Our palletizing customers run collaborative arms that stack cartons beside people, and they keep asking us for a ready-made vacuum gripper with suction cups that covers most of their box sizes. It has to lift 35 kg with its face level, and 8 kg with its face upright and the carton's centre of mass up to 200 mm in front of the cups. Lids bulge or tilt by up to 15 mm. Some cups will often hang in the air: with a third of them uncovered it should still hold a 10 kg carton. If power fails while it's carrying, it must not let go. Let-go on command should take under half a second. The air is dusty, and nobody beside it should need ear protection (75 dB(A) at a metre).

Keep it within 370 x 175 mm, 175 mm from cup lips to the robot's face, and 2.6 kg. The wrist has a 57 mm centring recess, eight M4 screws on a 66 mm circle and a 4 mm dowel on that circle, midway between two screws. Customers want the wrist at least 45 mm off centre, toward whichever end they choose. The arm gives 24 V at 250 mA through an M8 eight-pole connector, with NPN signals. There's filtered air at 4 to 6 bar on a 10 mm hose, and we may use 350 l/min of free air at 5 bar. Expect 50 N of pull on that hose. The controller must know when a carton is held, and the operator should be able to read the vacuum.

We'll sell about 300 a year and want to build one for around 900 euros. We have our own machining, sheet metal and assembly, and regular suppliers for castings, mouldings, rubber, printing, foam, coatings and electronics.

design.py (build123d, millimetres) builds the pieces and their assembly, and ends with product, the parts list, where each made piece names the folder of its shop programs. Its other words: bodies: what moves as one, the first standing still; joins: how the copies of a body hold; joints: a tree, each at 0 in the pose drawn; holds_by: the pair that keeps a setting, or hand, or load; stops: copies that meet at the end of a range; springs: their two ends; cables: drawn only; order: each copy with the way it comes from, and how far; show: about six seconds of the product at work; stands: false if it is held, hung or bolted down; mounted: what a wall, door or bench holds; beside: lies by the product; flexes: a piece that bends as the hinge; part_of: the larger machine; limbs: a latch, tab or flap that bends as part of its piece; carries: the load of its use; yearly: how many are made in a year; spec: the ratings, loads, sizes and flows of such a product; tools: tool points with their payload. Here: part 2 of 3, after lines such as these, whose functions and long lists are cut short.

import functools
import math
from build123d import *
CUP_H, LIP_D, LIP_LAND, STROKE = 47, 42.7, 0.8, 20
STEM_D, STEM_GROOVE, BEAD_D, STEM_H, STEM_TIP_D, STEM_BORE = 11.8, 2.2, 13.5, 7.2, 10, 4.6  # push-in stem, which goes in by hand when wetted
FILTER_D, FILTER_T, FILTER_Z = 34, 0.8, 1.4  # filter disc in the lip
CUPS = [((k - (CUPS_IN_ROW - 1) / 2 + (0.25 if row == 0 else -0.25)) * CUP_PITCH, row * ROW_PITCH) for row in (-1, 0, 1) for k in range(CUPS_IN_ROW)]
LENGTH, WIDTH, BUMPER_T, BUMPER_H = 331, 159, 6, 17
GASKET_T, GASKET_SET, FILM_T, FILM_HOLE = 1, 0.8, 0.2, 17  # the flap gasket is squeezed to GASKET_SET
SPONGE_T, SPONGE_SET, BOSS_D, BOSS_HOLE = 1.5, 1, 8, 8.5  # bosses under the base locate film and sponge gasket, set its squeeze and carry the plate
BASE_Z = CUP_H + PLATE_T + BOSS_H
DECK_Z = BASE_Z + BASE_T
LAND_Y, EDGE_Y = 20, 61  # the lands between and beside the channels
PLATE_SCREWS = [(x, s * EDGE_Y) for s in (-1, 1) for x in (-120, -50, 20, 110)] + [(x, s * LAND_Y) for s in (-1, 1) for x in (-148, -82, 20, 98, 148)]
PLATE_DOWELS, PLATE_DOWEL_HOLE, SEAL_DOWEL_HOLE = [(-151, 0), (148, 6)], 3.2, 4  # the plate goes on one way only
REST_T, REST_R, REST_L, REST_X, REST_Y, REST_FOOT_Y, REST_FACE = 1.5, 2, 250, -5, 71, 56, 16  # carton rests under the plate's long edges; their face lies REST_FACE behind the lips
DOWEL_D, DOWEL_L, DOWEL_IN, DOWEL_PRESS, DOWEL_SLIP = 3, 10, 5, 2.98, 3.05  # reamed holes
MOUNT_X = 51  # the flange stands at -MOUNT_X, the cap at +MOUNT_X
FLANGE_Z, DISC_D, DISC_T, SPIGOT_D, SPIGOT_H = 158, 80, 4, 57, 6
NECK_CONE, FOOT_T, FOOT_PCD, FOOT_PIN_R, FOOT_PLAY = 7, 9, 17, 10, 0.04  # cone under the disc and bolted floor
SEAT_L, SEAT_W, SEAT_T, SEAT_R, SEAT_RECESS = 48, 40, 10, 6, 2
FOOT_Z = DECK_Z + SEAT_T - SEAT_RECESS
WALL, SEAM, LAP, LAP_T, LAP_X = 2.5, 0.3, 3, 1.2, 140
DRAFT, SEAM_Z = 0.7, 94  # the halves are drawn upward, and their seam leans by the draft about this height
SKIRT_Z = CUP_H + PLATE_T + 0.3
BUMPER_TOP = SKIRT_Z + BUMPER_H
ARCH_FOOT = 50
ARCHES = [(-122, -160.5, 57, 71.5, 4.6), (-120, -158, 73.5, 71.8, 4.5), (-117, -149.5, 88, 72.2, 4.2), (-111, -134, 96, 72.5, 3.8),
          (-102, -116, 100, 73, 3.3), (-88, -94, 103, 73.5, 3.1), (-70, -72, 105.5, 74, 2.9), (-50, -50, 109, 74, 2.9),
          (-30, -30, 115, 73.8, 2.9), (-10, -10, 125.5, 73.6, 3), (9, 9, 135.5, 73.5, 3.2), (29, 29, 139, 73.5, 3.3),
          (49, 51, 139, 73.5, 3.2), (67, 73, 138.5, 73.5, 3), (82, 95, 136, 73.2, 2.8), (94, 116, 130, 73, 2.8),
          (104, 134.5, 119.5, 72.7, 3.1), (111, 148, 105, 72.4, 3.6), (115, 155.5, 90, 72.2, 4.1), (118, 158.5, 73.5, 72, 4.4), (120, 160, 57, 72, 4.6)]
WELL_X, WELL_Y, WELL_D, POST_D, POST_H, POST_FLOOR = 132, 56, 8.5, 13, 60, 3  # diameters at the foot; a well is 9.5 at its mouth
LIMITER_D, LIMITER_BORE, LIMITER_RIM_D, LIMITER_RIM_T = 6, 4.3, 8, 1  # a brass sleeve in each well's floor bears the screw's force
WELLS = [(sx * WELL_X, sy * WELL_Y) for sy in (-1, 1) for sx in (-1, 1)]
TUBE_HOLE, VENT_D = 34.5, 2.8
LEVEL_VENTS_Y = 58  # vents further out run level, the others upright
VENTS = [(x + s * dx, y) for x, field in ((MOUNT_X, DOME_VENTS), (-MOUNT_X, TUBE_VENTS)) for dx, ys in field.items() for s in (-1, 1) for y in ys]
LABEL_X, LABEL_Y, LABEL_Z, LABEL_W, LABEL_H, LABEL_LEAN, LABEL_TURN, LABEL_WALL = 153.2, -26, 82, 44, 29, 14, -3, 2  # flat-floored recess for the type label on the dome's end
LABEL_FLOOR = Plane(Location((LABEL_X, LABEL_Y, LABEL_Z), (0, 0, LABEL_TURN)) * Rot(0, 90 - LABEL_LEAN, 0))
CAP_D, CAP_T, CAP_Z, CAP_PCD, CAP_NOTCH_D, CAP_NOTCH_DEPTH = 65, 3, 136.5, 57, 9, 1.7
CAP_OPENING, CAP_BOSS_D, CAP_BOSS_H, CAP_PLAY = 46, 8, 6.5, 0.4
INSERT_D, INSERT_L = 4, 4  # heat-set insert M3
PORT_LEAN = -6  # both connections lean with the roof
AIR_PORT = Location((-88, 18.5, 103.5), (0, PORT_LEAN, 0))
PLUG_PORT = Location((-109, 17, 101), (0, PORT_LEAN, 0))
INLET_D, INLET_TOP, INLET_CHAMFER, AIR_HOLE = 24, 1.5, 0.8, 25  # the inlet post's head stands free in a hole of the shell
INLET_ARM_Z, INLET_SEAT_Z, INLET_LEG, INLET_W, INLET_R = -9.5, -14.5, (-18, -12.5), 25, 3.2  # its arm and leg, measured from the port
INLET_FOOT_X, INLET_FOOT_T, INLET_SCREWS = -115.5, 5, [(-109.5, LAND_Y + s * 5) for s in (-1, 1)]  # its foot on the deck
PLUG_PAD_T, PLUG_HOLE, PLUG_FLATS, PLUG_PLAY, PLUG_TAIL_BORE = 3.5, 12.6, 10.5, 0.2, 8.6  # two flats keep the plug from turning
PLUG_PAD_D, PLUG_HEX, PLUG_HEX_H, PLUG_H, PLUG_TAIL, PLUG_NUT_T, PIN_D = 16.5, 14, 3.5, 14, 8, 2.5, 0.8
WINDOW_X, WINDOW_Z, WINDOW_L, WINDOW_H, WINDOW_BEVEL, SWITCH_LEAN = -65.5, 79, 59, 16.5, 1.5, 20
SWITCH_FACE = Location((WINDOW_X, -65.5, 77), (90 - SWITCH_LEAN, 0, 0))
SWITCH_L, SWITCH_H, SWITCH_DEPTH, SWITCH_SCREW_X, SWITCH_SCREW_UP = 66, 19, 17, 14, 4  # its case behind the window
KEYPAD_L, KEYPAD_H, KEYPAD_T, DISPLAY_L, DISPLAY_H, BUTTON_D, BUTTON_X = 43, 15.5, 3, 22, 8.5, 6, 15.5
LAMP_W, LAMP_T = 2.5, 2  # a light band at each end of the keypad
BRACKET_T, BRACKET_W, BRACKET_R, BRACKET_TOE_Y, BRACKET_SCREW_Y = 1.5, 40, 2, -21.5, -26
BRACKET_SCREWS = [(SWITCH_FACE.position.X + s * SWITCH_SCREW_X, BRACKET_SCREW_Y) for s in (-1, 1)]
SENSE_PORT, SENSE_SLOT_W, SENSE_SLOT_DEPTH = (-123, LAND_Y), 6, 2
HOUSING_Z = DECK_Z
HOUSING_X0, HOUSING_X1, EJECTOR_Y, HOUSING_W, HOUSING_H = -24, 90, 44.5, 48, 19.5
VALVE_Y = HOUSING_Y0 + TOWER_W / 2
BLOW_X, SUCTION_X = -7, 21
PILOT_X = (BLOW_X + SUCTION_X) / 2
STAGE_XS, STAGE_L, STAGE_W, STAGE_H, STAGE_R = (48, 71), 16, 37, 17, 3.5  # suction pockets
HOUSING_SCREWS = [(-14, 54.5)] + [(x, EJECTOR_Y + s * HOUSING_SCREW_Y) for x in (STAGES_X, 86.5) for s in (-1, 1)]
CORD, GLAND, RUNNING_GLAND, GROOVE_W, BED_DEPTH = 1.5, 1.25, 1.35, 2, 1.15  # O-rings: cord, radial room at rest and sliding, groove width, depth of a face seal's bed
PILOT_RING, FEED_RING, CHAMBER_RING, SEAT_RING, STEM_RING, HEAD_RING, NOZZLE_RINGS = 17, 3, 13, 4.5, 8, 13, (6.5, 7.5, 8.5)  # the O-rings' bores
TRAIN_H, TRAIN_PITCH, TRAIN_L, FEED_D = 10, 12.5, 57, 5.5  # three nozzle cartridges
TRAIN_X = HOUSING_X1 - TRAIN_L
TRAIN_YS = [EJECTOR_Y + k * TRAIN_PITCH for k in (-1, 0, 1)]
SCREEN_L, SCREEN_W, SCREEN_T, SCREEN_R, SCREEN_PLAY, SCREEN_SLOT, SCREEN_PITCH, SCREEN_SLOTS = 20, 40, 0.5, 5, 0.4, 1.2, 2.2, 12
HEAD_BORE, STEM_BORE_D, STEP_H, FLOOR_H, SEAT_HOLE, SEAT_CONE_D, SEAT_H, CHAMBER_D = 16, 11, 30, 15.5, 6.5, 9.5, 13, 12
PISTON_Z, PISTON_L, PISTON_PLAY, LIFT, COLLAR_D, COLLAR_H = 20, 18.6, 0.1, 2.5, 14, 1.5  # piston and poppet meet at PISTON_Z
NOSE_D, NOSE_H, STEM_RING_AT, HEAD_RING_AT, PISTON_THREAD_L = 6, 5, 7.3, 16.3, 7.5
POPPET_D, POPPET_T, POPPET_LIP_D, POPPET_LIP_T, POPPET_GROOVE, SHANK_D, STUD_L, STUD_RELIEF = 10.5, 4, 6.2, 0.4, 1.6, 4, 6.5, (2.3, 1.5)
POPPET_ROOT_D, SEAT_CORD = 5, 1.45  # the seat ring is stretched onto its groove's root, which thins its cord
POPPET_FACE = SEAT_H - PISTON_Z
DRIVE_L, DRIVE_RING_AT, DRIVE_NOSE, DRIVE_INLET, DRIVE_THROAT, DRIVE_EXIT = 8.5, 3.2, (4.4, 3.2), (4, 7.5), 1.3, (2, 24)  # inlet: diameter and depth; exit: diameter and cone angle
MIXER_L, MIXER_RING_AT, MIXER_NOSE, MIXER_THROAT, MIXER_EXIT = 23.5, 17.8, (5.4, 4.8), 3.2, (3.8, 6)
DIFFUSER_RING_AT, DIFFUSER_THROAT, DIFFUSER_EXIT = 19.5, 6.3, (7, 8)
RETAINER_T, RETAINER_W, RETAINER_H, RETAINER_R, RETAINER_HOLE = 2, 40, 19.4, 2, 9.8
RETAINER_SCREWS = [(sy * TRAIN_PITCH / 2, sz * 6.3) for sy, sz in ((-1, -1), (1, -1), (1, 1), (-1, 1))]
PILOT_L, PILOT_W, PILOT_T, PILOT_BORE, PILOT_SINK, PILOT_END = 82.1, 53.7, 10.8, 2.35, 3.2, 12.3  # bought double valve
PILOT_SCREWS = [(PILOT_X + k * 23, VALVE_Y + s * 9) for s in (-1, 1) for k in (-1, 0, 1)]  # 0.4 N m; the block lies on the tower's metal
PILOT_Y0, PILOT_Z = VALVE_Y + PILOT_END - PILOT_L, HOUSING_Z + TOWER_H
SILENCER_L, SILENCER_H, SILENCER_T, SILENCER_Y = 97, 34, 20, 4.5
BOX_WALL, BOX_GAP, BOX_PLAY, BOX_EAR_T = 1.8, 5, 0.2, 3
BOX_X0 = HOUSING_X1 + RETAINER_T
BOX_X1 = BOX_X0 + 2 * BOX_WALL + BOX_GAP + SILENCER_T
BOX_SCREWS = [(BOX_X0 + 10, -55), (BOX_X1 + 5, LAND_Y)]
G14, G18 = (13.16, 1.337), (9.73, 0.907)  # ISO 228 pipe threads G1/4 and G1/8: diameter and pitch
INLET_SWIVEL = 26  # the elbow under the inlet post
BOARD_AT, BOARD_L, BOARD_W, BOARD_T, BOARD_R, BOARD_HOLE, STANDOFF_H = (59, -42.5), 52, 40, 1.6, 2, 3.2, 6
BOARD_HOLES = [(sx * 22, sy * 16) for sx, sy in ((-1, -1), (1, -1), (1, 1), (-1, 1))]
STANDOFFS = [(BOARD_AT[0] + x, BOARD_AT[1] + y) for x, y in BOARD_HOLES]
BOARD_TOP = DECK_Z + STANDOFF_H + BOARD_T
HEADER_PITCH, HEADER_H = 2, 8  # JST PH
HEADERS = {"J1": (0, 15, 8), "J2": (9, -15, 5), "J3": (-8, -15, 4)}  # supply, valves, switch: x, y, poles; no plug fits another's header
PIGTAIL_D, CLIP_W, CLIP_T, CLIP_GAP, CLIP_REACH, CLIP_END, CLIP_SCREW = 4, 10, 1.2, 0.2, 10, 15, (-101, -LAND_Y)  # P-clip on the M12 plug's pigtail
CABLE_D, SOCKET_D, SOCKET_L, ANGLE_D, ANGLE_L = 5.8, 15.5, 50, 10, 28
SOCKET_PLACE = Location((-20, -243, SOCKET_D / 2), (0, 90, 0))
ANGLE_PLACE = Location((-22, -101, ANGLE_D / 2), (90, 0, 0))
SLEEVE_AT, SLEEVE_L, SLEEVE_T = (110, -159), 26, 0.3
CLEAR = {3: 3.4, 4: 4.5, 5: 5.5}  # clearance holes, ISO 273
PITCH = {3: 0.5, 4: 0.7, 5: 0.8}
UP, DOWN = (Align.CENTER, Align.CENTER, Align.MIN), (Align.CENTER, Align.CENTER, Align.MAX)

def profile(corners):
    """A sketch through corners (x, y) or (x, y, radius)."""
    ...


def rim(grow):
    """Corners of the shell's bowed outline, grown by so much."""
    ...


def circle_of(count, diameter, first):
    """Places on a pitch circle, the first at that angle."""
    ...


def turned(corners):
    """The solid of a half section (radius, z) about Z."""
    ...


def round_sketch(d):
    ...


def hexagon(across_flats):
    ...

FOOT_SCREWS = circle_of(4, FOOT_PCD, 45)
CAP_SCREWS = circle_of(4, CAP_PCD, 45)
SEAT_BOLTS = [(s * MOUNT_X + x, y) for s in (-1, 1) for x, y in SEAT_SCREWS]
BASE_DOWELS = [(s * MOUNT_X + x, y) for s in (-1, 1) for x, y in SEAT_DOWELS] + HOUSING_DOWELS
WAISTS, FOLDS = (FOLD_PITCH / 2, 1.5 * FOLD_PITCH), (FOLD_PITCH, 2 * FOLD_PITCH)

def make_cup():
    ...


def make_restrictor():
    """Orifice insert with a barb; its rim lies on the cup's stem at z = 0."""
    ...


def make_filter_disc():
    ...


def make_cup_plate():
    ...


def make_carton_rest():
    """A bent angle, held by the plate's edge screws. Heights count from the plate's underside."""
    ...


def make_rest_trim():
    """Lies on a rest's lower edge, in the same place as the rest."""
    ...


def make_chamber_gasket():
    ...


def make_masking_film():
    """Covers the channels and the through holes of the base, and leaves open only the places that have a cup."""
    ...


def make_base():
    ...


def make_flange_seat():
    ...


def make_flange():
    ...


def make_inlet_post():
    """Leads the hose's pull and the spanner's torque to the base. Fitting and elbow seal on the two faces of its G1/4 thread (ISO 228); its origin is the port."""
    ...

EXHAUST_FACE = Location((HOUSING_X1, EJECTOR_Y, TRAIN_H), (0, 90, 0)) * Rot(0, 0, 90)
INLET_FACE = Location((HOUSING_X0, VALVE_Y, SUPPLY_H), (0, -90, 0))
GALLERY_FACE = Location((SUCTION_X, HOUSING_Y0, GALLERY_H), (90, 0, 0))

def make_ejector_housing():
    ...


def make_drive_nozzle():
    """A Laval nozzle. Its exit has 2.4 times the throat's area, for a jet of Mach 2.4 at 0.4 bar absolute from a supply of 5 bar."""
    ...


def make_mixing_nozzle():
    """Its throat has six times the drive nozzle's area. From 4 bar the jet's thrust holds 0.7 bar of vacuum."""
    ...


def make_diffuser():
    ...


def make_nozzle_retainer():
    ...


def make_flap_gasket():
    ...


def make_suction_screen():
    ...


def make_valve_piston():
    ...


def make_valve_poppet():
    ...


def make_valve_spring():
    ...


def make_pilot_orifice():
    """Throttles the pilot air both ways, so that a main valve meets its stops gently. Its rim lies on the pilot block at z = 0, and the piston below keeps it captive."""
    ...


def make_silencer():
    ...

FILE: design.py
def make_silencer_box():
    """Open toward the base. The jets spread in the gap before the absorber, and leave through it by the slots."""
    y0, y1, roof = SILENCER_Y - SILENCER_L / 2 - BOX_PLAY, SILENCER_Y + SILENCER_L / 2 + BOX_PLAY, SILENCER_H + BOX_PLAY
    mouth_w, mouth_h = RETAINER_W - 2 * BOX_WALL, TRAIN_H + RETAINER_H / 2 - 0.3
    y2 = EJECTOR_Y + mouth_w / 2
    with BuildPart() as box:
        with BuildSketch(Plane.YZ.offset(BOX_X0)):
            add(profile([(y0 - BOX_WALL, 0), (y2 + BOX_WALL, 0), (y2 + BOX_WALL, mouth_h + 1.5, 2), (y1 + 1.2, roof + BOX_WALL, 2), (y0 - BOX_WALL, roof + BOX_WALL, 2)]))
        extrude(amount=BOX_X1 - BOX_X0)
        with BuildSketch():  # ears
            with Locations(*BOX_SCREWS):
                RectangleRounded(12, 19, 2)
                Circle(CLEAR[3] / 2, mode=Mode.SUBTRACT)
        extrude(amount=BOX_EAR_T)
        with BuildSketch(Plane.YZ.offset(BOX_X0 + BOX_WALL)):
            Polygon((y0, 0), (y2, 0), (y2, mouth_h + 0.5), (y1, roof), (y0, roof), align=None)
        extrude(amount=BOX_GAP + SILENCER_T, mode=Mode.SUBTRACT)
        with Locations((BOX_X0 + BOX_WALL, -LAND_Y, roof), (BOX_X0 + BOX_WALL, LAND_Y, roof)):  # ribs that keep the gap open
            Box(BOX_GAP, BOX_WALL, SILENCER_H / 3, align=(Align.MIN, Align.CENTER, Align.MAX))
        with Locations((BOX_X1, y1, 0)):  # stop for the absorber's end
            Box(SILENCER_T / 2, BOX_WALL, mouth_h, align=(Align.MAX, Align.MIN, Align.MIN))
        with Locations((BOX_X0, EJECTOR_Y, 0)):  # mouth
            Box(BOX_WALL, mouth_w, mouth_h, align=(Align.MIN, Align.CENTER, Align.MIN), mode=Mode.SUBTRACT)
        with BuildSketch(Plane.YZ.offset(BOX_X1)):
            with Locations((SILENCER_Y, SILENCER_H / 2 + 1)):
                with GridLocations(7, 1, 12, 1):
                    SlotOverall(SILENCER_H - 10, 4, rotation=90)
        extrude(amount=-BOX_WALL, mode=Mode.SUBTRACT)
    return box.part


# ================================================================ shell
def arch(foot, crown_x, crown_z, half, fullness, inset):
    up = Vector(crown_x - foot, 0, crown_z - ARCH_FOOT)
    rise, half, up, steps = up.length - inset, half - inset, up.normalized(), 16
    points = []
    for k in range(steps + 1):
        c, s = math.cos(k * math.pi / steps), math.sin(k * math.pi / steps)
        r = (abs(c) ** fullness + abs(s) ** fullness) ** (-1 / fullness)
        points.append(Vector(foot, half * r * c, ARCH_FOOT) + up * (rise * r * s))
    curve = Edge.make_spline(points, [up * (way * rise * math.pi / steps) for way in (1, -1)], parameters=list(range(steps + 1)), scale=False)
    return Wire([curve, Edge.make_line(points[-1], points[0])])


@functools.cache
def dome(inset=0.0):
    """The shell's outer body, or one that lies so far inside it."""
    return Solid.make_loft([arch(*row, inset) for row in ARCHES])


def slab(y0, y1):
    """All between two planes that lean like the seam."""
    return Location((0, 0, SEAM_Z), (-DRAFT, 0, 0)) * Solid.make_box(2 * LENGTH, abs(y1 - y0), 2 * FLANGE_Z, Plane((-LENGTH, min(y0, y1), -FLANGE_Z)))


def above(z, reach=LENGTH):
    return Solid.make_box(2 * reach, 2 * WIDTH, FLANGE_Z, Plane((-reach, -WIDTH, z)))


def shell_within(inset, skirt_inset):
    """All that lies so far inside dome and skirt."""
    return (dome(inset) & above(BUMPER_TOP)) + Solid.extrude((Pos(0, 0, SKIRT_Z) * profile(rim(-skirt_inset))).face(), (0, 0, BUMPER_H))


@functools.cache
def vent_heights():
    return [max(point.Z for point, _ in dome().find_intersection_points(Axis((x, y, 0), (0, 0, 1)))) for x, y in VENTS]


def vent_pins(side, level, length):
    """The level or the upright vents of a half, from inside its wall outward."""
    way = (0, side, 0) if level else (0, 0, 1)
    return [Solid.make_cylinder(VENT_D / 2, length, Plane((x, side * y, z), z_dir=way).offset(-2.5 * WALL)) for (x, y), z in zip(VENTS, vent_heights()) if (y > LEVEL_VENTS_Y) == level]


def window_edge(grow, inset):
    """Corners and middles of the window's outline, grown by so much, where they lie on the flank at that depth."""
    spots = [(WINDOW_X + sx * (WINDOW_L / 2 + grow), WINDOW_Z + sz * (WINDOW_H / 2 + grow)) for sx, sz in ((-1, -1), (0, -1), (1, -1), (1, 0), (1, 1), (0, 1), (-1, 1), (-1, 0))]
    return [Vector(x, min(point.Y for point, _ in dome(inset).find_intersection_points(Axis((x, 0, z), (0, 1, 0)))), z) for x, z in spots]


def window_punch(reach):
    """The switch's window with its bevelled frame, drawn from inside the wall out to y = -reach."""
    throat, edge, flare = window_edge(0, WALL / 2), window_edge(WINDOW_BEVEL, 0), math.tan(math.radians(DRAFT))
    beyond = [a + (b - a) * 1.5 for a, b in zip(throat, edge)]

    def drawn(points, y):
        return [Vector(p.X + flare * (p.Y - y) * (p.X - WINDOW_X) / (WINDOW_L / 2), y, p.Z + flare * (p.Y - y) * (p.Z - WINDOW_Z) / (WINDOW_H / 2)) for p in points]

    sections = (drawn(throat, 20 - WIDTH / 2), throat, beyond, drawn(beyond, -reach))
    return Solid.make_loft([Wire([Edge.make_spline([points[k], points[k + 1], points[(k + 2) % 8]], parameters=[0, 1, 2]) for k in (0, 2, 4, 6)]) for points in sections], ruled=True)


def label_punch(reach):
    """The type label's recess, drawn from its floor out to x = reach."""
    with BuildPart() as punch:
        with BuildSketch(Plane.YZ.offset(WELL_X)):
            with Locations((LABEL_Y, LABEL_Z)):
                RectangleRounded(LABEL_W, LABEL_H, 1)
        extrude(amount=reach - WELL_X, taper=-DRAFT)
        split(bisect_by=LABEL_FLOOR)
    return punch.part


def upright(port, depth, sketch, height, taper=0):
    """A sketch that lies so deep under a leaning port, drawn along z as the mould opens."""
    with BuildPart() as prism:
        extrude(Plane(port).offset(-depth) * sketch, amount=abs(height) / math.cos(math.radians(PORT_LEAN)), dir=(0, 0, math.copysign(1, height)), taper=taper)
    return prism.part


def shell_half(side):
    """What the front (-1) and the rear (1) half have in common."""
    wells, flare = [(x, y) for x, y in WELLS if y * side > 0], math.tan(math.radians(DRAFT))
    with BuildPart() as posts:
        with Locations(*[(x, y, DECK_Z) for x, y in wells]):
            Cone(POST_D / 2, POST_D / 2 + flare * POST_H, POST_H, align=UP)
        add(dome(WALL / 2), mode=Mode.INTERSECT)
    with BuildPart() as skirt:  # it carries the bumper
        for grow, mode in ((0, Mode.ADD), (-WALL, Mode.SUBTRACT)):
            extrude(Pos(0, 0, SKIRT_Z) * profile(rim(grow + flare * BUMPER_H)), amount=BUMPER_H, dir=(0, 0, 1), taper=DRAFT, mode=mode)
    with BuildPart() as half:
        add(dome())
        add(above(BUMPER_TOP), mode=Mode.INTERSECT)
        add(dome(WALL), mode=Mode.SUBTRACT)
        add(skirt.part)
        with Locations((MOUNT_X, 0, CAP_Z)):  # bed of the cap
            Cylinder(CAP_D / 2 + CAP_PLAY + 1, WALL, align=DOWN)
            with Locations(*CAP_SCREWS):
                Cone(CAP_BOSS_D / 2 - 0.2, CAP_BOSS_D / 2, CAP_BOSS_H, align=DOWN)
            Cylinder(CAP_D / 2 + CAP_PLAY, 2 * CAP_T, align=UP, mode=Mode.SUBTRACT)
            Cylinder(CAP_OPENING / 2, CAP_BOSS_H, align=DOWN, mode=Mode.SUBTRACT)
            with Locations(*CAP_SCREWS):
                Cylinder(INSERT_D / 2, INSERT_L + 1, align=DOWN, mode=Mode.SUBTRACT)
        add(slab(side * SEAM / 2, side * WIDTH), mode=Mode.INTERSECT)
        add(posts.part)
        with Locations(*[(x, y, DECK_Z + POST_FLOOR) for x, y in wells]):
            Cone(WELL_D / 2, WELL_D / 2 + flare * POST_H, POST_H, align=UP, mode=Mode.SUBTRACT)
            Cylinder(LIMITER_D / 2, POST_FLOOR, align=DOWN, mode=Mode.SUBTRACT)
        with Locations((-MOUNT_X, 0, DECK_Z)):
            Cylinder(TUBE_HOLE / 2, CAP_Z, align=UP, mode=Mode.SUBTRACT)
        add(vent_pins(side, True, 4 * WALL) + vent_pins(side, False, 4 * WALL), mode=Mode.SUBTRACT)
    return half.part


def make_front_shell():
    with BuildPart() as pad:  # the wall behind the label's recess
        with BuildSketch(Plane.XY.offset(BUMPER_TOP - WALL)):
            with Locations((LENGTH / 2, 0)):
                Rectangle(LENGTH - 2 * WELL_X, LABEL_W - 2 * LABEL_Y + 2 * LABEL_WALL)
        extrude(amount=POST_H, taper=-DRAFT)
        split(bisect_by=LABEL_FLOOR.offset(-LABEL_WALL))
        add(shell_within(WALL / 2, WALL / 2) & slab(-SEAM / 2, -WIDTH), mode=Mode.INTERSECT)
    with BuildPart() as shell:
        add(shell_half(-1))
        add(pad.part)
        add(label_punch(LENGTH / 2), mode=Mode.SUBTRACT)
        add(window_punch(WIDTH / 2), mode=Mode.SUBTRACT)
    return shell.part


def with_flats(d, across):
    with BuildSketch() as sketch:
        Circle(d / 2)
        Rectangle(2 * d, across, mode=Mode.INTERSECT)
    return sketch.sketch


def make_rear_shell():
    with BuildPart() as lap:  # the lip that lies under the front half's edge
        add(dome(WALL - 0.5) & slab(SEAM / 2, 1.5 * LAP_T))
        add(dome(WALL + 0.3) & slab(-LAP, SEAM / 2))
        add(dome(WALL + 0.3 + LAP_T), mode=Mode.SUBTRACT)
        add(above(BUMPER_TOP, LAP_X), mode=Mode.INTERSECT)
        with Locations((MOUNT_X, 0, DECK_Z)):
            Cylinder(CAP_D / 2 + 2.5, FLANGE_Z, align=UP, mode=Mode.SUBTRACT)
        with Locations((-MOUNT_X, 0, DECK_Z)):
            Cylinder(TUBE_HOLE / 2 + 1.5, FLANGE_Z, align=UP, mode=Mode.SUBTRACT)
    with BuildPart() as shell:
        add(shell_half(1))
        add(lap.part)
        add(upright(PLUG_PORT, 0, round_sketch(PLUG_PAD_D + WALL), -PLUG_PAD_T, DRAFT))  # flat pad for the plug
        add(upright(PLUG_PORT, 0, round_sketch(PLUG_PAD_D), WALL), mode=Mode.SUBTRACT)
        for port, hole in ((PLUG_PORT, with_flats(PLUG_HOLE, PLUG_FLATS + PLUG_PLAY)), (AIR_PORT, round_sketch(AIR_HOLE))):
            add([upright(port, WALL / 2, hole, way * 2 * WALL) for way in (-1, 1)], mode=Mode.SUBTRACT)
    return shell.part


def make_bumper():
    """A foam strip, wrapped round the skirt of one half."""
    with BuildPart() as bumper:
        with BuildSketch():
            add(profile(rim(BUMPER_T)))
            add(profile(rim(0)), mode=Mode.SUBTRACT)
            split(bisect_by=Plane.ZX.offset(SEAM / 2))
        extrude(amount=BUMPER_H)
    return bumper.part


def make_cap():
    with BuildPart() as cap:
        Cylinder(CAP_D / 2, CAP_T, align=UP)
        with Locations(*[(x, y, CAP_T) for x, y in CAP_SCREWS]):
            CounterBoreHole(CLEAR[3] / 2, CAP_NOTCH_D / 2, CAP_NOTCH_DEPTH)
    return cap.part


# ================================================================ switch bracket and board
SWITCH_BACK = SWITCH_FACE * Pos(0, SWITCH_SCREW_UP, -SWITCH_DEPTH)
BRACKET_RISE = (SWITCH_BACK.position.Z - DECK_Z) / math.cos(math.radians(SWITCH_LEAN))  # along the leaning leg, from the heel to the screws
BRACKET_HEEL_Y = SWITCH_BACK.position.Y - BRACKET_RISE * math.sin(math.radians(SWITCH_LEAN))
BRACKET_LEG, BRACKET_FOOT = BRACKET_RISE + 5, BRACKET_TOE_Y - BRACKET_HEEL_Y


def make_switch_bracket():
    """Its origin is the heel, where the outer faces of foot and leg meet."""
    s, c = math.sin(math.radians(SWITCH_LEAN)), math.cos(math.radians(SWITCH_LEAN))
    with BuildPart() as bracket:
        with BuildSketch(Plane.YZ):
            add(profile([(0, 0, BRACKET_R + BRACKET_T), (BRACKET_FOOT, 0), (BRACKET_FOOT, BRACKET_T), (BRACKET_T * (1 + s) / c, BRACKET_T, BRACKET_R),
                         (BRACKET_LEG * s + BRACKET_T * c, BRACKET_LEG * c - BRACKET_T * s), (BRACKET_LEG * s, BRACKET_LEG * c)]))
        extrude(amount=BRACKET_W / 2, both=True)
        with Locations((0, BRACKET_SCREW_Y - BRACKET_HEEL_Y, 0), Location((0, BRACKET_RISE * s, BRACKET_RISE * c), (90 - SWITCH_LEAN, 0, 0))):
            with GridLocations(2 * SWITCH_SCREW_X, 1, 2, 1):
                Cylinder(CLEAR[3] / 2, 2 * BRACKET_T, mode=Mode.SUBTRACT)
    return bracket.part


def make_board():
    with BuildPart() as board:
        with BuildSketch():
            RectangleRounded(BOARD_L, BOARD_W, BOARD_R)
            with Locations(*BOARD_HOLES):
                Circle(BOARD_HOLE / 2, mode=Mode.SUBTRACT)
        extrude(amount=BOARD_T)
    return board.part


# ================================================================ bought units
def make_pilot_valves():
    """Two 3/2 valves in one flat block: ports at one end, coils and plug at the other."""
    with BuildPart() as block:
        with BuildSketch():
            with Locations((PILOT_X, PILOT_Y0 + PILOT_L / 2)):
                RectangleRounded(PILOT_W, PILOT_L, 1)
        extrude(amount=PILOT_T)
        with Locations((PILOT_X, PILOT_Y0 + 24, PILOT_T)):  # groove between the two coils
            Box(5, 48, 4, mode=Mode.SUBTRACT)
        with Locations(*[(x, y, PILOT_T) for x, y in PILOT_SCREWS]):
            CounterBoreHole(CLEAR[3] / 2, 3, PILOT_SINK)
        with Locations(*[(x, VALVE_Y) for x in (BLOW_X, PILOT_X, SUCTION_X)]):
            Cylinder(PILOT_BORE / 2, 4, align=UP, mode=Mode.SUBTRACT)
        with Locations(*[(x, VALVE_Y - 16, PILOT_T) for x in (BLOW_X, SUCTION_X)]):  # exhausts
            Hole(PILOT_BORE / 2, 4)
    return block.part


SWITCH_SECTION = [(-SWITCH_H / 2, -SWITCH_DEPTH, 1), (SWITCH_H / 2, -SWITCH_DEPTH, 1), (SWITCH_H / 2, 0, 6), (-SWITCH_H / 2, 0, 6)]
LAMPS = [(s * (KEYPAD_L + LAMP_W) / 2, 0) for s in (-1, 1)]


def make_switch_lamp():
    with BuildPart() as lamp:
        with BuildSketch(Plane.YZ):
            add(profile(SWITCH_SECTION))
            Rectangle(2 * SWITCH_H, 2 * LAMP_T, mode=Mode.INTERSECT)
        extrude(amount=LAMP_W / 2, both=True)
    return lamp.part


def make_switch_housing():
    with BuildPart() as housing:
        with BuildSketch(Plane.YZ):
            add(profile(SWITCH_SECTION))
        extrude(amount=SWITCH_L / 2, both=True)
        with Locations(*LAMPS):
            Box(LAMP_W, SWITCH_H, 2 * LAMP_T, mode=Mode.SUBTRACT)
        Box(KEYPAD_L, SWITCH_H, 2 * (KEYPAD_T - 0.5), mode=Mode.SUBTRACT)
        with Locations(Location((SWITCH_L / 2, 0, -SWITCH_DEPTH / 2), (0, 90, 0))):  # M8 plug
            Cylinder(8 / 2, 7, align=UP)
        with Locations(Location((-SWITCH_L / 2, 0, -SWITCH_DEPTH / 2), (0, -90, 0))):  # M5 vacuum port
            Cylinder(5 / 2, 6, align=DOWN, mode=Mode.SUBTRACT)
        with Locations(*[(s * SWITCH_SCREW_X, SWITCH_SCREW_UP, -SWITCH_DEPTH) for s in (-1, 1)]):
            Cylinder(3 / 2, 6, align=UP, mode=Mode.SUBTRACT)
    return housing.part


def make_switch_keypad():
    with BuildPart() as keypad:
        with BuildSketch(Plane.XY.offset(0.5)):
            RectangleRounded(KEYPAD_L, KEYPAD_H, 1)
        extrude(amount=-KEYPAD_T)
        chamfer(keypad.edges().group_by(Axis.Z)[-1], 0.6)
        with BuildSketch(Plane.XY.offset(0.5)):
            Rectangle(DISPLAY_L, DISPLAY_H)
            with GridLocations(2 * BUTTON_X, 1, 2, 1):
                Circle(BUTTON_D / 2)
        extrude(amount=-1.5, mode=Mode.SUBTRACT)
    return keypad.part


def make_switch_display():
    with BuildPart() as display:
        with Locations((0, 0, -1)):
            Box(DISPLAY_L, DISPLAY_H, 1, align=UP)
    return display.part


def make_switch_button():
    with BuildPart() as button:
        with Locations((0, 0, -1)):
            Cylinder(BUTTON_D / 2, 1.9, align=UP)
        fillet(button.edges().sort_by(Axis.Z)[-1], 0.4)
    return button.part


AIR_FITTING = dict(tube=10, thread=G14[0], thread_l=7, hexagon_af=17, hexagon_h=5.5, body=16.8, height=24, insert=21, bore=7.5)
SUPPLY_FITTING = dict(tube=8, thread=G18[0], thread_l=6, hexagon_af=14, hexagon_h=5, body=13.8, height=21, insert=18.5, bore=6)
INLET_ELBOW = dict(tube=8, thread=G14[0], thread_l=7, hexagon_af=16, hexagon_h=5.5, body=15, drop=15.5, reach=23.5, insert=18.5, bore=6)
SENSE_ELBOW = dict(tube=4, thread=5, thread_l=4, hexagon_af=8, hexagon_h=4, body=10.5, drop=12, reach=18.5, insert=15, bore=2.5)


def make_push_in_fitting(tube, thread, thread_l, hexagon_af, hexagon_h, body, height, insert, bore):
    with BuildPart() as fitting:
        with BuildSketch(Plane.XZ):  # thread, body, and the release collar over its gap
            add(profile([(bore / 2, -thread_l), (thread / 2 - 0.6, -thread_l), (thread / 2, 0.6 - thread_l), (thread / 2, 0), (body / 2, 0), (body / 2, height - 4.2, 0.6), (tube / 2 + 1.5, height - 4.2),
                         (tube / 2 + 1.5, height - 3), (body / 2, height - 3, 0.3), (body / 2, height, 1), (tube / 2 + 0.6, height), (tube / 2, height - 0.6), (tube / 2, height - insert), (bore / 2, height - insert)]))
        revolve(axis=Axis.Z)
        with BuildSketch():
            add(hexagon(hexagon_af))
            Circle(body / 2 - 1, mode=Mode.SUBTRACT)
        extrude(amount=hexagon_h)
    return fitting.part


def make_push_in_elbow(tube, thread, thread_l, hexagon_af, hexagon_h, body, drop, reach, insert, bore):
    """It seats on z = 0, and the tube comes from +x."""
    with BuildPart() as elbow:
        with Locations((0, 0, 1)):
            Cylinder(body / 2 - 1.5, drop - 1, align=UP)
        with Locations(Location((0, 0, drop), (0, 90, 0))):
            add(turned([(0, -body / 2), (body / 2, -body / 2, 2), (body / 2, reach - 2.5), (tube / 2 + 1, reach - 2.5), (tube / 2 + 1, reach - 1.4), (tube / 2 + 2, reach - 1.4), (tube / 2 + 2, reach), (0, reach)]))
            add(turned([(0, reach), (tube / 2, reach), (tube / 2, reach - insert), (bore / 2, reach - insert), (bore / 2, -bore / 2 - 0.5), (0, -bore / 2 - 0.5)]), mode=Mode.SUBTRACT)
        extrude(hexagon(hexagon_af), amount=hexagon_h)
        Cylinder(thread / 2, thread_l, align=DOWN)
        with Locations((0, 0, -thread_l)):
            Cylinder(bore / 2 - 0.1, drop + thread_l, align=UP, mode=Mode.SUBTRACT)
    return elbow.part


IN_HOUSING = Pos(0, 0, HOUSING_Z)
INLET_ELBOW_PLACE = AIR_PORT * Pos(0, 0, INLET_SEAT_Z) * Rot(0, 0, INLET_SWIVEL) * Rot(180, 0, 0)
BASE_ELBOW_PLACE = Pos(*SENSE_PORT, DECK_Z) * Rot(0, 0, -90)
SWITCH_ELBOW_PLACE = SWITCH_FACE * Pos(-SWITCH_L / 2, 0, -SWITCH_DEPTH / 2) * Rot(0, -90, 0) * Rot(0, 0, 180 - SWITCH_LEAN)


def mouth(place, drop, reach, **_):
    """Where a tube leaves an elbow, and which way."""
    return Plane(place * Pos(reach, 0, drop) * Rot(0, 90, 0))


SUPPLY_MOUTHS = (mouth(INLET_ELBOW_PLACE, **INLET_ELBOW), Plane(IN_HOUSING * INLET_FACE).offset(SUPPLY_FITTING["height"]))
SENSE_MOUTHS = (mouth(BASE_ELBOW_PLACE, **SENSE_ELBOW), mouth(SWITCH_ELBOW_PLACE, **SENSE_ELBOW))


def make_tube(mouths, outer, inner, insert):
    a, b = mouths
    with BuildPart() as tube:
        with BuildLine() as way:
            Line(a.offset(-insert).origin, a.origin)
            Spline(a.origin, b.origin, tangents=(a.z_dir, -b.z_dir))
            Line(b.origin, b.offset(-insert).origin)
        with BuildSketch(a.offset(-insert)):
            Circle(outer / 2)
            Circle(inner / 2, mode=Mode.SUBTRACT)
        sweep(path=way.line)
    return tube.part


def contacts(radius):
    """Eight poles of an A-coded connector, IEC 61076-2."""
    return circle_of(7, 2 * radius, 270) + [(0, 0)]


def make_plug_shell():
    with BuildPart() as shell:
        Cylinder(12 / 2, PLUG_H, align=UP)
        chamfer(shell.edges().sort_by(Axis.Z)[-1], 0.4)
        extrude(hexagon(PLUG_HEX), amount=PLUG_HEX_H)
        extrude(with_flats(12, PLUG_FLATS), amount=-PLUG_TAIL)
        Hole(PLUG_TAIL_BORE / 2)
        with Locations((0, 0, PLUG_H)):
            Hole(10.4 / 2, PLUG_H - 1)
    return shell.part


def make_plug_insert():
    with BuildPart() as insert:
        add(turned([(0, -PLUG_TAIL), (PLUG_TAIL_BORE / 2, -PLUG_TAIL), (PLUG_TAIL_BORE / 2, 1), (10.4 / 2, 1), (10.4 / 2, PLUG_H - 0.3), (0, PLUG_H - 0.3)]))
        with Locations((0, 0, PLUG_H - 9)):
            Cylinder(8.6 / 2, 9, align=UP, mode=Mode.SUBTRACT)
        with Locations(*contacts(2.75)):
            Hole(PIN_D / 2)
    return insert.part


def make_plug_pin():
    with BuildPart() as pin:
        with Locations((0, 0, -PLUG_TAIL)):
            Cylinder(PIN_D / 2, PLUG_TAIL + PLUG_H - 2.5, align=UP)
    return pin.part


def make_plug_nut():
    with BuildPart() as nut:
        extrude(hexagon(PLUG_HEX), amount=PLUG_NUT_T)
        Hole(12 / 2)
    return nut.part


def make_switch_socket():
    with BuildPart() as socket:
        add(turned([(4, 0), (5, 0), (5, 9), (4.5, 9), (4.5, 20), (3, 26), (0, 26), (0, 7), (4, 7)]))
    return socket.part


def make_header(poles):
    """A header with its keyed plug pushed in."""
    with BuildPart() as header:
        Box((poles + 1) * HEADER_PITCH, 4.5, HEADER_H - 2, align=UP)
        Box((poles + 0.9) * HEADER_PITCH, 3.6, HEADER_H, align=UP)
    return header.part


def make_coupling_nut(d, length, thread, flats=0):
    with BuildPart() as nut:
        add(turned([(thread / 2, 0), (d / 2 - 0.8, 0), (d / 2, 0.8), (d / 2, 0.75 * length), (d / 2 - 0.8, 0.8 * length), (d / 2 - 0.8, length), (thread / 2, length)]))
        with BuildSketch(Plane.XY.offset(1.2)):  # knurl
            with PolarLocations(d / 2, 24):
                Rectangle(0.4, 0.4, rotation=45)
        extrude(amount=0.75 * length - 1.6, mode=Mode.SUBTRACT)
        if flats:
            with BuildSketch(Plane.XY.offset(length)):  # spanner flats on its neck
                Circle(d)
                add(hexagon(flats), mode=Mode.SUBTRACT)
            extrude(amount=-0.2 * length, mode=Mode.SUBTRACT)
    return nut.part


SOCKET_NUT, ANGLE_NUT, ANGLE_REACH = (SOCKET_D, 16, 12, 13), (ANGLE_D, 8, 8), 17  # diameter, length, thread, flats


def make_socket_grip():
    nut = SOCKET_NUT[1]
    with BuildPart() as grip:
        add(turned([(0, 0.5), (4.2, 0.5), (4.2, 9), (6, 9), (6, nut), (SOCKET_D / 2, nut), (SOCKET_D / 2, nut + 15, 3), (5, nut + 21, 3), (4.6, SOCKET_L - 5), (5.6, SOCKET_L - 4, 0.8), (5.6, SOCKET_L, 1.2), (0, SOCKET_L)]))
        with Locations(*contacts(2.75)):
            Cylinder(0.6, 6, align=UP, mode=Mode.SUBTRACT)
    return grip.part


def make_angle_grip():
    """The contacts look along +z, and the cable leaves along +x."""
    nut = ANGLE_REACH - ANGLE_NUT[1]
    with BuildPart() as grip:
        add(turned([(0, -ANGLE_D / 2), (ANGLE_D / 2, -ANGLE_D / 2, 3), (ANGLE_D / 2, nut), (4, nut), (4, nut + 3), (3.2, nut + 3), (3.2, ANGLE_REACH - 0.3), (0, ANGLE_REACH - 0.3)]))
        with Locations(Rot(0, 90, 0)):
            add(turned([(0, 0), (4.6, 0), (4.6, 10), (3.9, ANGLE_L - 5), (4.3, ANGLE_L - 4), (4.3, ANGLE_L, 0.8), (0, ANGLE_L)]))
        with Locations(*[(x, y, ANGLE_REACH) for x, y in contacts(2)]):
            Hole(0.4, 4)
    return grip.part


def make_ring(outer, inner, height):
    with BuildPart() as ring:
        Cylinder(outer / 2, height, align=UP)
        Hole(inner / 2)
    return ring.part


# ================================================================ standard parts
CAP_HEAD, BUTTON_HEAD = {3: (5.5, 3, 2.5), 4: (7, 4, 3), 5: (8.5, 5, 4)}, {3: (5.7, 1.65, 2), 4: (7.6, 2.2, 2.5), 5: (9.5, 2.75, 3)}  # ISO 4762, ISO 7380: diameter, height, key


def make_screw(d, length, button=False):
    head, height, key = (BUTTON_HEAD if button else CAP_HEAD)[d]
    crown = [(head / 2, 0.15 * height), (0.38 * head, 0.75 * height), (0.65 * key, height)] if button else [(head / 2, 0.9 * height), (head / 2 - 0.1 * height, height)]
    with BuildPart() as screw:
        add(turned([(0, -length), (0.38 * d, -length), (d / 2, 0.12 * d - length), (d / 2, 0), (head / 2, 0), *crown, (0, height)]))
        with BuildSketch(Plane.XY.offset(height)):
            add(hexagon(key))
        extrude(amount=-0.55 * height, mode=Mode.SUBTRACT)
    return screw.part


def make_dowel():
    with BuildPart() as dowel:
        Cylinder(DOWEL_D / 2, DOWEL_L, align=UP)
        chamfer(dowel.edges().filter_by(GeomType.CIRCLE), 0.3)
    return dowel.part


def make_o_ring(bore, cord=CORD):
    with BuildPart() as ring:
        Torus((bore + cord) / 2, cord / 2)
    return ring.part


def make_insert():
    with BuildPart() as insert:
        Cylinder(INSERT_D / 2, INSERT_L, align=DOWN)
        Hole(3 / 2)
    return insert.part


def make_well_sleeve():
    with BuildPart() as sleeve:
        Cylinder(LIMITER_RIM_D / 2, LIMITER_RIM_T, align=UP)
        Cylinder(LIMITER_D / 2, POST_FLOOR, align=DOWN)
        chamfer(sleeve.edges().sort_by(Axis.Z)[0], 0.3)
        Hole(LIMITER_BORE / 2)
    return sleeve.part


def make_standoff():
    with BuildPart() as standoff:
        add(turned([(0, 0), (2.8, 0), (3.25, 0.45), (3.25, STANDOFF_H - 0.45), (2.8, STANDOFF_H), (0, STANDOFF_H)]))
        with BuildSketch():
            RegularPolygon(5.5 / 2, 6, major_radius=False, rotation=30)
        extrude(amount=STANDOFF_H, mode=Mode.INTERSECT)
        add(turned([(0, 0), (0, -6), (1.2, -6), (1.5, -5.7), (1.5, -0.75), (1.175, -0.75), (1.175, 0)]))  # stud and its undercut
        with Locations((0, 0, STANDOFF_H)):
            Hole(3 / 2, 4.5)
    return standoff.part


def make_cable_clip():
    loop, bend = (PIGTAIL_D + CLIP_T) / 2, 1 + CLIP_T / 2  # radii of the band's middle
    centre, upper = loop + CLIP_T / 2, 1.5 * CLIP_T + CLIP_GAP
    fall = math.degrees(math.asin((centre - upper - bend) / (loop + bend)))
    knee = (loop + bend) * math.cos(math.radians(fall))
    with BuildPart() as clip:
        with BuildLine(Plane.XZ) as band:
            Line((CLIP_END, CLIP_T / 2), (0, CLIP_T / 2))
            CenterArc((0, centre), loop, -90, -270 - fall)
            CenterArc((knee, upper + bend), bend, 180 - fall, 90 + fall)
            Line((knee, upper), (CLIP_END, upper))
        with BuildSketch(Plane((CLIP_END, 0, CLIP_T / 2), x_dir=(0, 1, 0), z_dir=(-1, 0, 0))):
            Rectangle(CLIP_W, CLIP_T)
        sweep(path=band.line)
        with Locations((CLIP_REACH, 0)):
            Hole(4.4 / 2)
        fillet(clip.edges().filter_by(Axis.Z).group_by(Axis.X)[-1], 0.4 * CLIP_W)
    return clip.part


def make_screw_plug():
    with BuildPart() as plug:
        add(turned([(0, -8), (3.3, -8), (4, -7.3), (4, 0), (6, 0), (6, 2.5), (5.5, 3), (0, 3)]))
        with BuildSketch(Plane.XY.offset(3)):
            add(hexagon(4))
        extrude(amount=-4, mode=Mode.SUBTRACT)
    return plug.part


# ================================================================ assembly
TRAINS = [Location((TRAIN_X, y, HOUSING_Z + TRAIN_H), (0, 90, 0)) for y in TRAIN_YS]
VALVES = [Pos(x, VALVE_Y, HOUSING_Z + PISTON_Z) for x in (SUCTION_X, BLOW_X)]
SWITCH_SOCKET_PLACE = SWITCH_FACE * Pos(SWITCH_L / 2, 0, -SWITCH_DEPTH / 2) * Rot(0, 90, 0)
HEADER_AT = {name: (BOARD_AT[0] + x, BOARD_AT[1] + y) for name, (x, y, _) in HEADERS.items()}

if __name__ == "__main__":
    cup, restrictor, filter_disc, seat, screen, bumper = make_cup(), make_restrictor(), make_filter_disc(), make_flange_seat(), make_suction_screen(), make_bumper()
    drive_nozzle, mixing_nozzle, diffuser, piston, poppet, spring = make_drive_nozzle(), make_mixing_nozzle(), make_diffuser(), make_valve_piston(), make_valve_poppet(), make_valve_spring()
    drive_ring, mixer_ring, nozzle_ring, stem_ring, head_ring, pilot_ring, chamber_ring = map(make_o_ring, (*NOZZLE_RINGS, STEM_RING, HEAD_RING, PILOT_RING, CHAMBER_RING))
    seat_ring = make_o_ring(POPPET_ROOT_D, SEAT_CORD)
    plate_screw, short_screw, switch_screw, retainer_screw = make_screw(4, 10, True), make_screw(3, 5, True), make_screw(3, 6, True), make_screw(3, 8, True)
    seat_screw, flange_screw, shell_screw, housing_screw, pilot_screw = make_screw(5, 16, True), make_screw(5, 16), make_screw(4, 10), make_screw(3, 25), make_screw(3, 16)
    dowel, insert, standoff, sense_elbow, button, pin = make_dowel(), make_insert(), make_standoff(), make_push_in_elbow(**SENSE_ELBOW), make_switch_button(), make_plug_pin()
    well_sleeve, lamp, post_screw, orifice = make_well_sleeve(), make_switch_lamp(), make_screw(5, 12), make_pilot_orifice()
    carton_rest, rest_trim = make_carton_rest(), make_rest_trim()
    assembly = Compound(children=[
        Pos(0, 0, BASE_Z) * make_base(),  # Base-1
        Pos(0, 0, BASE_Z - FILM_T) * make_masking_film(),  # Masking film-1
        Pos(0, 0, BASE_Z - FILM_T - SPONGE_T) * make_chamber_gasket(),  # Chamber gasket-1
        Pos(0, 0, CUP_H) * make_cup_plate(),  # Cup plate-1
        *[Location((REST_X, 0, CUP_H), (0, 0, turn)) * carton_rest for turn in (0, 180)],  # Carton rest
        *[Location((REST_X, 0, CUP_H), (0, 0, turn)) * rest_trim for turn in (0, 180)],  # Rest trim
        *[Location((x, y, CUP_H - (REST_T if abs(y) == EDGE_Y else 0)), (180, 0, 0)) * plate_screw for x, y in PLATE_SCREWS],  # Plate screw
        *[Pos(x, y) * cup for x, y in CUPS],  # Cup
        *[Pos(x, y, CUP_H + STEM_H) * restrictor for x, y in CUPS],  # Restrictor
        *[Pos(x, y, FILTER_Z) * filter_disc for x, y in CUPS],  # Filter disc
        *[Pos(x, y, DECK_Z - DOWEL_IN) * dowel for x, y in BASE_DOWELS],  # Dowel
        *[Pos(FOOT_PIN_R + s * MOUNT_X, 0, FOOT_Z - DOWEL_IN) * dowel for s in (-1, 1)],  # Dowel
        *[Pos(x, y, CUP_H) * dowel for x, y in PLATE_DOWELS],  # Dowel
        *[Pos(s * MOUNT_X, 0, DECK_Z) * seat for s in (-1, 1)],  # Flange seat
        *[Pos(x, y, DECK_Z + SEAT_T) * seat_screw for x, y in SEAT_BOLTS],  # Seat screw
        Pos(-MOUNT_X, 0, FOOT_Z) * make_flange(),  # Flange-1
        *[Pos(x - MOUNT_X, y, FOOT_Z + FOOT_T) * flange_screw for x, y in FOOT_SCREWS],  # Flange screw
        *[Pos(x, EJECTOR_Y, DECK_Z - SCREEN_T) * screen for x in STAGE_XS],  # Suction screen
        Pos(0, 0, DECK_Z) * make_flap_gasket(),  # Flap gasket-1
        IN_HOUSING * make_ejector_housing(),  # Ejector housing-1
        *[valve * Pos(0, 0, BED_DEPTH / 2 - PISTON_Z) * chamber_ring for valve in VALVES],  # Chamber ring
        *[Pos(x, y, HOUSING_Z + HOUSING_H) * housing_screw for x, y in HOUSING_SCREWS],  # Housing screw
        *[train * drive_nozzle for train in TRAINS],  # Drive nozzle
        *[train * Pos(0, 0, DRIVE_L) * mixing_nozzle for train in TRAINS],  # Mixing nozzle
        *[train * Pos(0, 0, DRIVE_L + MIXER_L) * diffuser for train in TRAINS],  # Diffuser
        *[train * Pos(0, 0, DRIVE_RING_AT) * drive_ring for train in TRAINS],  # Drive ring
        *[train * Pos(0, 0, DRIVE_L + MIXER_RING_AT) * mixer_ring for train in TRAINS],  # Mixer ring
        *[train * Pos(0, 0, DRIVE_L + MIXER_L + DIFFUSER_RING_AT) * nozzle_ring for train in TRAINS],  # Nozzle ring
        IN_HOUSING * EXHAUST_FACE * make_nozzle_retainer(),  # Nozzle retainer-1
        *[IN_HOUSING * EXHAUST_FACE * Pos(x, y, RETAINER_T) * retainer_screw for x, y in RETAINER_SCREWS],  # Retainer screw
        IN_HOUSING * GALLERY_FACE * make_ring(11.5, 8.2, 1),  # Sealing ring-1
        IN_HOUSING * GALLERY_FACE * Pos(0, 0, 1) * make_screw_plug(),  # Gallery plug-1
        *[valve * piston for valve in VALVES],  # Valve piston
        *[valve * poppet for valve in VALVES],  # Valve poppet
        *[valve * Pos(0, 0, POPPET_FACE + SEAT_CORD / 2) * seat_ring for valve in VALVES],  # Seat ring
        *[valve * Pos(0, 0, STEM_RING_AT) * stem_ring for valve in VALVES],  # Stem ring
        *[valve * Pos(0, 0, HEAD_RING_AT) * head_ring for valve in VALVES],  # Head ring
        *[valve * Pos(0, 0, FLOOR_H - PISTON_Z) * spring for valve in VALVES],  # Valve spring
        *[Pos(x, VALVE_Y, PILOT_Z - BED_DEPTH / 2) * pilot_ring for x in (SUCTION_X, BLOW_X)],  # Pilot ring
        Pos(PILOT_X, VALVE_Y, PILOT_Z - BED_DEPTH / 2) * make_o_ring(FEED_RING),  # Feed ring-1
        Pos(0, 0, PILOT_Z) * make_pilot_valves(),  # Pilot valves-1
        *[Pos(x, VALVE_Y, PILOT_Z) * orifice for x in (SUCTION_X, BLOW_X)],  # Pilot orifice
        *[Pos(x, y, PILOT_Z + PILOT_T - PILOT_SINK) * pilot_screw for x, y in PILOT_SCREWS],  # Pilot screw
        IN_HOUSING * INLET_FACE * make_push_in_fitting(**SUPPLY_FITTING),  # Supply fitting-1
        make_tube(SUPPLY_MOUTHS, 8, 5.5, INLET_ELBOW["insert"]),  # Supply tube-1
        INLET_ELBOW_PLACE * make_push_in_elbow(**INLET_ELBOW),  # Inlet elbow-1
        AIR_PORT * make_inlet_post(),  # Inlet post-1
        *[Pos(x, y, DECK_Z + INLET_FOOT_T) * post_screw for x, y in INLET_SCREWS],  # Post screw
        AIR_PORT * Pos(0, 0, INLET_TOP) * make_push_in_fitting(**AIR_FITTING),  # Air fitting-1
        Plane.YZ.location * Pos(SILENCER_Y, DECK_Z + SILENCER_H / 2, BOX_X0 + BOX_WALL + BOX_GAP) * make_silencer(),  # Silencer-1
        Pos(0, 0, DECK_Z) * make_silencer_box(),  # Silencer box-1
        *[Pos(x, y, DECK_Z + BOX_EAR_T) * retainer_screw for x, y in BOX_SCREWS],  # Box screw
        Pos(SWITCH_FACE.position.X, BRACKET_HEEL_Y, DECK_Z) * make_switch_bracket(),  # Switch bracket-1
        *[Pos(x, y, DECK_Z + BRACKET_T) * retainer_screw for x, y in BRACKET_SCREWS],  # Bracket screw
        SWITCH_FACE * make_switch_housing(),  # Vacuum switch-1
        SWITCH_FACE * make_switch_keypad(),  # Switch keypad-1
        SWITCH_FACE * make_switch_display(),  # Switch display-1
        *[SWITCH_FACE * Pos(s * BUTTON_X, 0) * button for s in (-1, 1)],  # Switch button
        *[SWITCH_FACE * Pos(x, y) * lamp for x, y in LAMPS],  # Switch lamp
        *[SWITCH_BACK * Location((s * SWITCH_SCREW_X, 0, -BRACKET_T), (180, 0, 0)) * switch_screw for s in (-1, 1)],  # Switch screw
        SWITCH_SOCKET_PLACE * make_switch_socket(),  # Switch socket-1
        *[place * sense_elbow for place in (BASE_ELBOW_PLACE, SWITCH_ELBOW_PLACE)],  # Sensing elbow
        make_tube(SENSE_MOUTHS, 4, 2.5, SENSE_ELBOW["insert"]),  # Sensing tube-1
        *[Pos(x, y, DECK_Z) * standoff for x, y in STANDOFFS],  # Standoff
        Pos(*BOARD_AT, DECK_Z + STANDOFF_H) * make_board(),  # Board-1
        *[Pos(x, y, BOARD_TOP) * short_screw for x, y in STANDOFFS],  # Board screw
        Pos(*HEADER_AT["J1"], BOARD_TOP) * make_header(HEADERS["J1"][2]),  # Supply connector-1
        Pos(*HEADER_AT["J2"], BOARD_TOP) * make_header(HEADERS["J2"][2]),  # Valve connector-1
        Pos(*HEADER_AT["J3"], BOARD_TOP) * make_header(HEADERS["J3"][2]),  # Sensor connector-1
        Location((CLIP_SCREW[0] + CLIP_REACH, CLIP_SCREW[1], DECK_Z), (0, 0, 180)) * make_cable_clip(),  # Cable clip-1
        Pos(*CLIP_SCREW, DECK_Z + 2 * CLIP_T + CLIP_GAP) * make_screw(4, 8, True),  # Clip screw-1
        make_rear_shell(),  # Rear shell-1
        make_front_shell(),  # Front shell-1
        *[Location((0, 0, SKIRT_Z), (0, 0, turn)) * bumper for turn in (0, 180)],  # Bumper
        *[Pos(x, y, DECK_Z + POST_FLOOR) * well_sleeve for x, y in WELLS],  # Well sleeve
        *[Pos(x, y, DECK_Z + POST_FLOOR + LIMITER_RIM_T) * shell_screw for x, y in WELLS],  # Shell screw
        *[Pos(MOUNT_X + x, y, CAP_Z) * insert for x, y in CAP_SCREWS],  # Insert
        Pos(MOUNT_X, 0, CAP_Z) * make_cap(),  # Cap-1
        *[Pos(MOUNT_X + x, y, CAP_Z + CAP_T - CAP_NOTCH_DEPTH) * short_screw for x, y in CAP_SCREWS],  # Cap screw
        PLUG_PORT * make_plug_shell(),  # M12 plug-1
        PLUG_PORT * make_plug_insert(),  # M12 plug insert-1
        *[PLUG_PORT * Pos(x, y) * pin for x, y in contacts(2.75)],  # M12 plug pin
        PLUG_PORT * Pos(0, 0, -PLUG_PAD_T - PLUG_NUT_T) * make_plug_nut(),  # M12 plug nut-1
        SOCKET_PLACE * make_socket_grip(),  # Cable socket-1
        SOCKET_PLACE * make_coupling_nut(*SOCKET_NUT),  # Cable socket nut-1
        ANGLE_PLACE * make_angle_grip(),  # Cable angle-1
        ANGLE_PLACE * Location((0, 0, ANGLE_REACH), (180, 0, 0)) * make_coupling_nut(*ANGLE_NUT),  # Cable angle nut-1
        Location((SLEEVE_AT[0], SLEEVE_AT[1] + SLEEVE_L / 2, CABLE_D / 2 + SLEEVE_T), (90, 0, 0)) * make_ring(CABLE_D + 2 * SLEEVE_T, CABLE_D, SLEEVE_L),  # Marker sleeve-1
    ])


# ================================================================ product
def copies(name, *numbers):
    return [f"{name}-{k}" for k in numbers]


def every(name, count):
    return copies(name, *range(1, count + 1))


def thread(male, d, pitch, start, end):
    return {"male": male, "d": d, "pitch": pitch, "from": list(start), "to": list(end)}


def made(name, material, finish, **more):
    return {name: {"folder": name.lower().replace(" ", "_"), "material": material, "finish": finish, **more}}


def bought(name, material, finish, grams, **more):
    return {"bought": name, "material": material, "finish": finish, "grams": grams, **more}


def put(names, way=(0, 0, 1), travel=40):
    return {"put": [names] if isinstance(names, str) else names, "from": list(way), "travel": travel}


def group(name, first, *steps):
    return {"group": name, "steps": [{"put": [first] if isinstance(first, str) else first}, *steps]}


def lead(d, *points):
    return {"d": d, "finish": "dark grey rubber", "through": [["frame", list(p), list(way)] for p, way in points]}


ALUMINIUM, SHEET, ACETAL, SHELL_GREY = "aluminium 6061-T6", "aluminium 5052-H32", "acetal (POM)", "#c9cacd plastic"
SWITCH = "vacuum switch -1 to 0 bar, display, NPN, 24 V 35 mA, M8 4 pins, IP65"
PLUG = "circular connector M12 A, 8 pins, panel plug with two flats and pigtail, 30 V, 2 A"
SOCKET, ANGLE = "moulded cable socket M12 A, 8 pins, straight, 30 V, 2 A", "moulded cable socket M8 A, 8 pins, angled, 30 V, 1.5 A"
BELOW, EAST, WEST, FRONT = (0, 0, -1), (1, 0, 0), (-1, 0, 0), (0, -1, 0)
PORT_WAY, SWITCH_WAY = Plane(AIR_PORT).z_dir, Plane(SWITCH_FACE).z_dir
N_CUPS = len(CUPS)
NOZZLES = {"Drive nozzle": "Drive ring", "Mixing nozzle": "Mixer ring", "Diffuser": "Nozzle ring"}
CARTRIDGES = range(1, len(TRAINS) + 1)
VALVE_NAMES = ("suction valve", "blow-off valve")
FLAP_NAMES = ("first flap", "second flap")
CABLE_Z = CABLE_D / 2 + SLEEVE_T
HEADER_TOP = BOARD_TOP + HEADER_H
AIR_IN, EXHAUST = list((AIR_PORT * Pos(0, 0, AIR_FITTING["height"] - 2)).position), [HOUSING_X1 - 1, EJECTOR_Y, HOUSING_Z + TRAIN_H]
IN_CUP = [*CUPS[7], FOLDS[1]]

product = {
    "name": "Vacuum area gripper with 15 bellows cups",
    "yearly": 300,
    "part_of": "palletizing robot",
    "stands": False,
    "mounted": ["Flange-1"],
    "beside": ["Cable socket-1", "Cable socket nut-1", "Cable angle-1", "Cable angle nut-1", "Marker sleeve-1"],
    "pieces": {
        **made("Base", ALUMINIUM, "aluminium"),
        **made("Masking film", "PET", "white plastic", flexible=True),
        **made("Chamber gasket", "foam", "black foam"),  # closed-cell EPDM sponge
        **made("Cup plate", SHEET, "aluminium"),
        **made("Carton rest", SHEET, "aluminium"),
        **made("Cup", "silicone", "#0cb564 rubber"),
        **made("Restrictor", ACETAL, "white plastic"),
        **made("Flange seat", ALUMINIUM, "aluminium"),
        **made("Flange", ALUMINIUM, "aluminium"),
        **made("Suction screen", "stainless steel 304", "stainless steel"),
        **made("Flap gasket", "rubber NBR", "black rubber"),
        **made("Ejector housing", ALUMINIUM, "aluminium"),
        **made("Drive nozzle", "brass C360", "brass"),
        **made("Mixing nozzle", ALUMINIUM, "aluminium"),
        **made("Diffuser", ALUMINIUM, "aluminium"),
        **made("Nozzle retainer", SHEET, "aluminium"),
        **made("Valve piston", "brass C360", "brass", threads=[thread(False, 3, PITCH[3], (0, 0, 0), (0, 0, PISTON_THREAD_L))]),
        **made("Valve poppet", "brass C360", "brass", threads=[thread(True, 3, PITCH[3], (0, 0, STUD_RELIEF[1]), (0, 0, STUD_L))]),
        **made("Valve spring", "stainless steel 304", "stainless steel"),
        **made("Inlet post", ALUMINIUM, "aluminium"),
        **made("Silencer", "foam", "dark grey foam"),  # open-cell polyurethane
        **made("Silencer box", "PA12", "dark grey plastic"),
        **made("Switch bracket", SHEET, "aluminium"),
        **made("Board", "FR4", "green plastic"),
        **made("Rear shell", "PC-ABS", SHELL_GREY),
        **made("Front shell", "PC-ABS", SHELL_GREY),
        **made("Bumper", "foam", "black foam"),
        **made("Cap", SHEET, "black paint"),
        **made("Pilot orifice", "brass C360", "brass"),
        "Filter disc": bought("filter disc 34 mm, 120 micron mesh, for bellows cups", "PP", "white plastic", 0.3),
        "Rest trim": bought("rubber edge trim 8 x 10 for 1.5 mm sheet, 250 long", "rubber NBR", "black rubber", 21),
        "Pilot valves": bought("double solenoid valve 2 x 3/2, NO and NC, bore 2.35, 24 V DC, 2 x 1.3 W", "PBT", "black plastic", 80),
        "Vacuum switch": bought(SWITCH, "PC", "#77797f plastic", 16, threads=[thread(False, 3, 0.5, (s * SWITCH_SCREW_X, SWITCH_SCREW_UP, -SWITCH_DEPTH), (s * SWITCH_SCREW_X, SWITCH_SCREW_UP, 6 - SWITCH_DEPTH)) for s in (-1, 1)] + [
            thread(False, 5, 0.8, (-SWITCH_L / 2, 0, -SWITCH_DEPTH / 2), (6 - SWITCH_L / 2, 0, -SWITCH_DEPTH / 2)), thread(True, 8, 1, (SWITCH_L / 2, 0, -SWITCH_DEPTH / 2), (SWITCH_L / 2 + 7, 0, -SWITCH_DEPTH / 2))]),
        "Switch keypad": bought(SWITCH, "PC", "#bfc0c2 plastic", 2),
        "Switch display": bought(SWITCH, "PC", "#858c92 plastic", 0.3),
        "Switch button": bought(SWITCH, "PC", "#23489c plastic", 0.1),
        "Switch lamp": bought(SWITCH, "PC", "#d9dee8 plastic", 0.1),
        "Switch socket": bought("moulded cable socket M8 A, 4 pins, straight, 30 V, 3 A", "TPU", "black plastic", 5, threads=[thread(False, 8, 1, (0, 0, 0), (0, 0, 7))]),
        "Air fitting": bought("push-in pneumatic fitting G1/4 with sealing ring, 10 mm tube, straight, 10 bar", "brass", "nickel", 29, threads=[thread(True, *G14, (0, 0, 0), (0, 0, -AIR_FITTING["thread_l"]))]),
        "Supply fitting": bought("push-in pneumatic fitting G1/8 with sealing ring, 8 mm tube, straight, 10 bar", "brass", "nickel", 14, threads=[thread(True, *G18, (0, 0, 0), (0, 0, -SUPPLY_FITTING["thread_l"]))]),
        "Inlet elbow": bought("push-in elbow G1/4 with sealing ring, 8 mm tube, swivelling, 10 bar", "brass", "nickel", 22, threads=[thread(True, *G14, (0, 0, 0), (0, 0, -INLET_ELBOW["thread_l"]))]),
        "Sensing elbow": bought("push-in elbow M5 with sealing ring, 4 mm tube, swivelling, 10 bar", "brass", "nickel", 5, threads=[thread(True, 5, 0.8, (0, 0, 0), (0, 0, -4))]),
        "Supply tube": bought("polyurethane tube 8 x 5.5, 10 bar", "TPU", "blue plastic", 2, tube=8),
        "Sensing tube": bought("polyurethane tube 4 x 2.5, 10 bar", "TPU", "blue plastic", 0.7, tube=4),
        "Gallery plug": bought("screw plug DIN908 M8x1, steel, hexagon socket 4", "mild steel S235", "zinc steel", 5.1, threads=[thread(True, 8, 1, (0, 0, -1.5), (0, 0, -8))]),
        "Sealing ring": bought("flat sealing ring DIN 7603 8 x 11.5 x 1, copper, for M8", "copper", "copper", 0.5),
        "M12 plug": bought(PLUG, "brass", "nickel", 7, threads=[thread(True, 12, 1, (0, 0, 0), (0, 0, -PLUG_TAIL))]),
        "M12 plug insert": bought(PLUG, "PA6", "black plastic", 1.5),
        "M12 plug pin": bought(PLUG, "brass", "gold", 0.08),
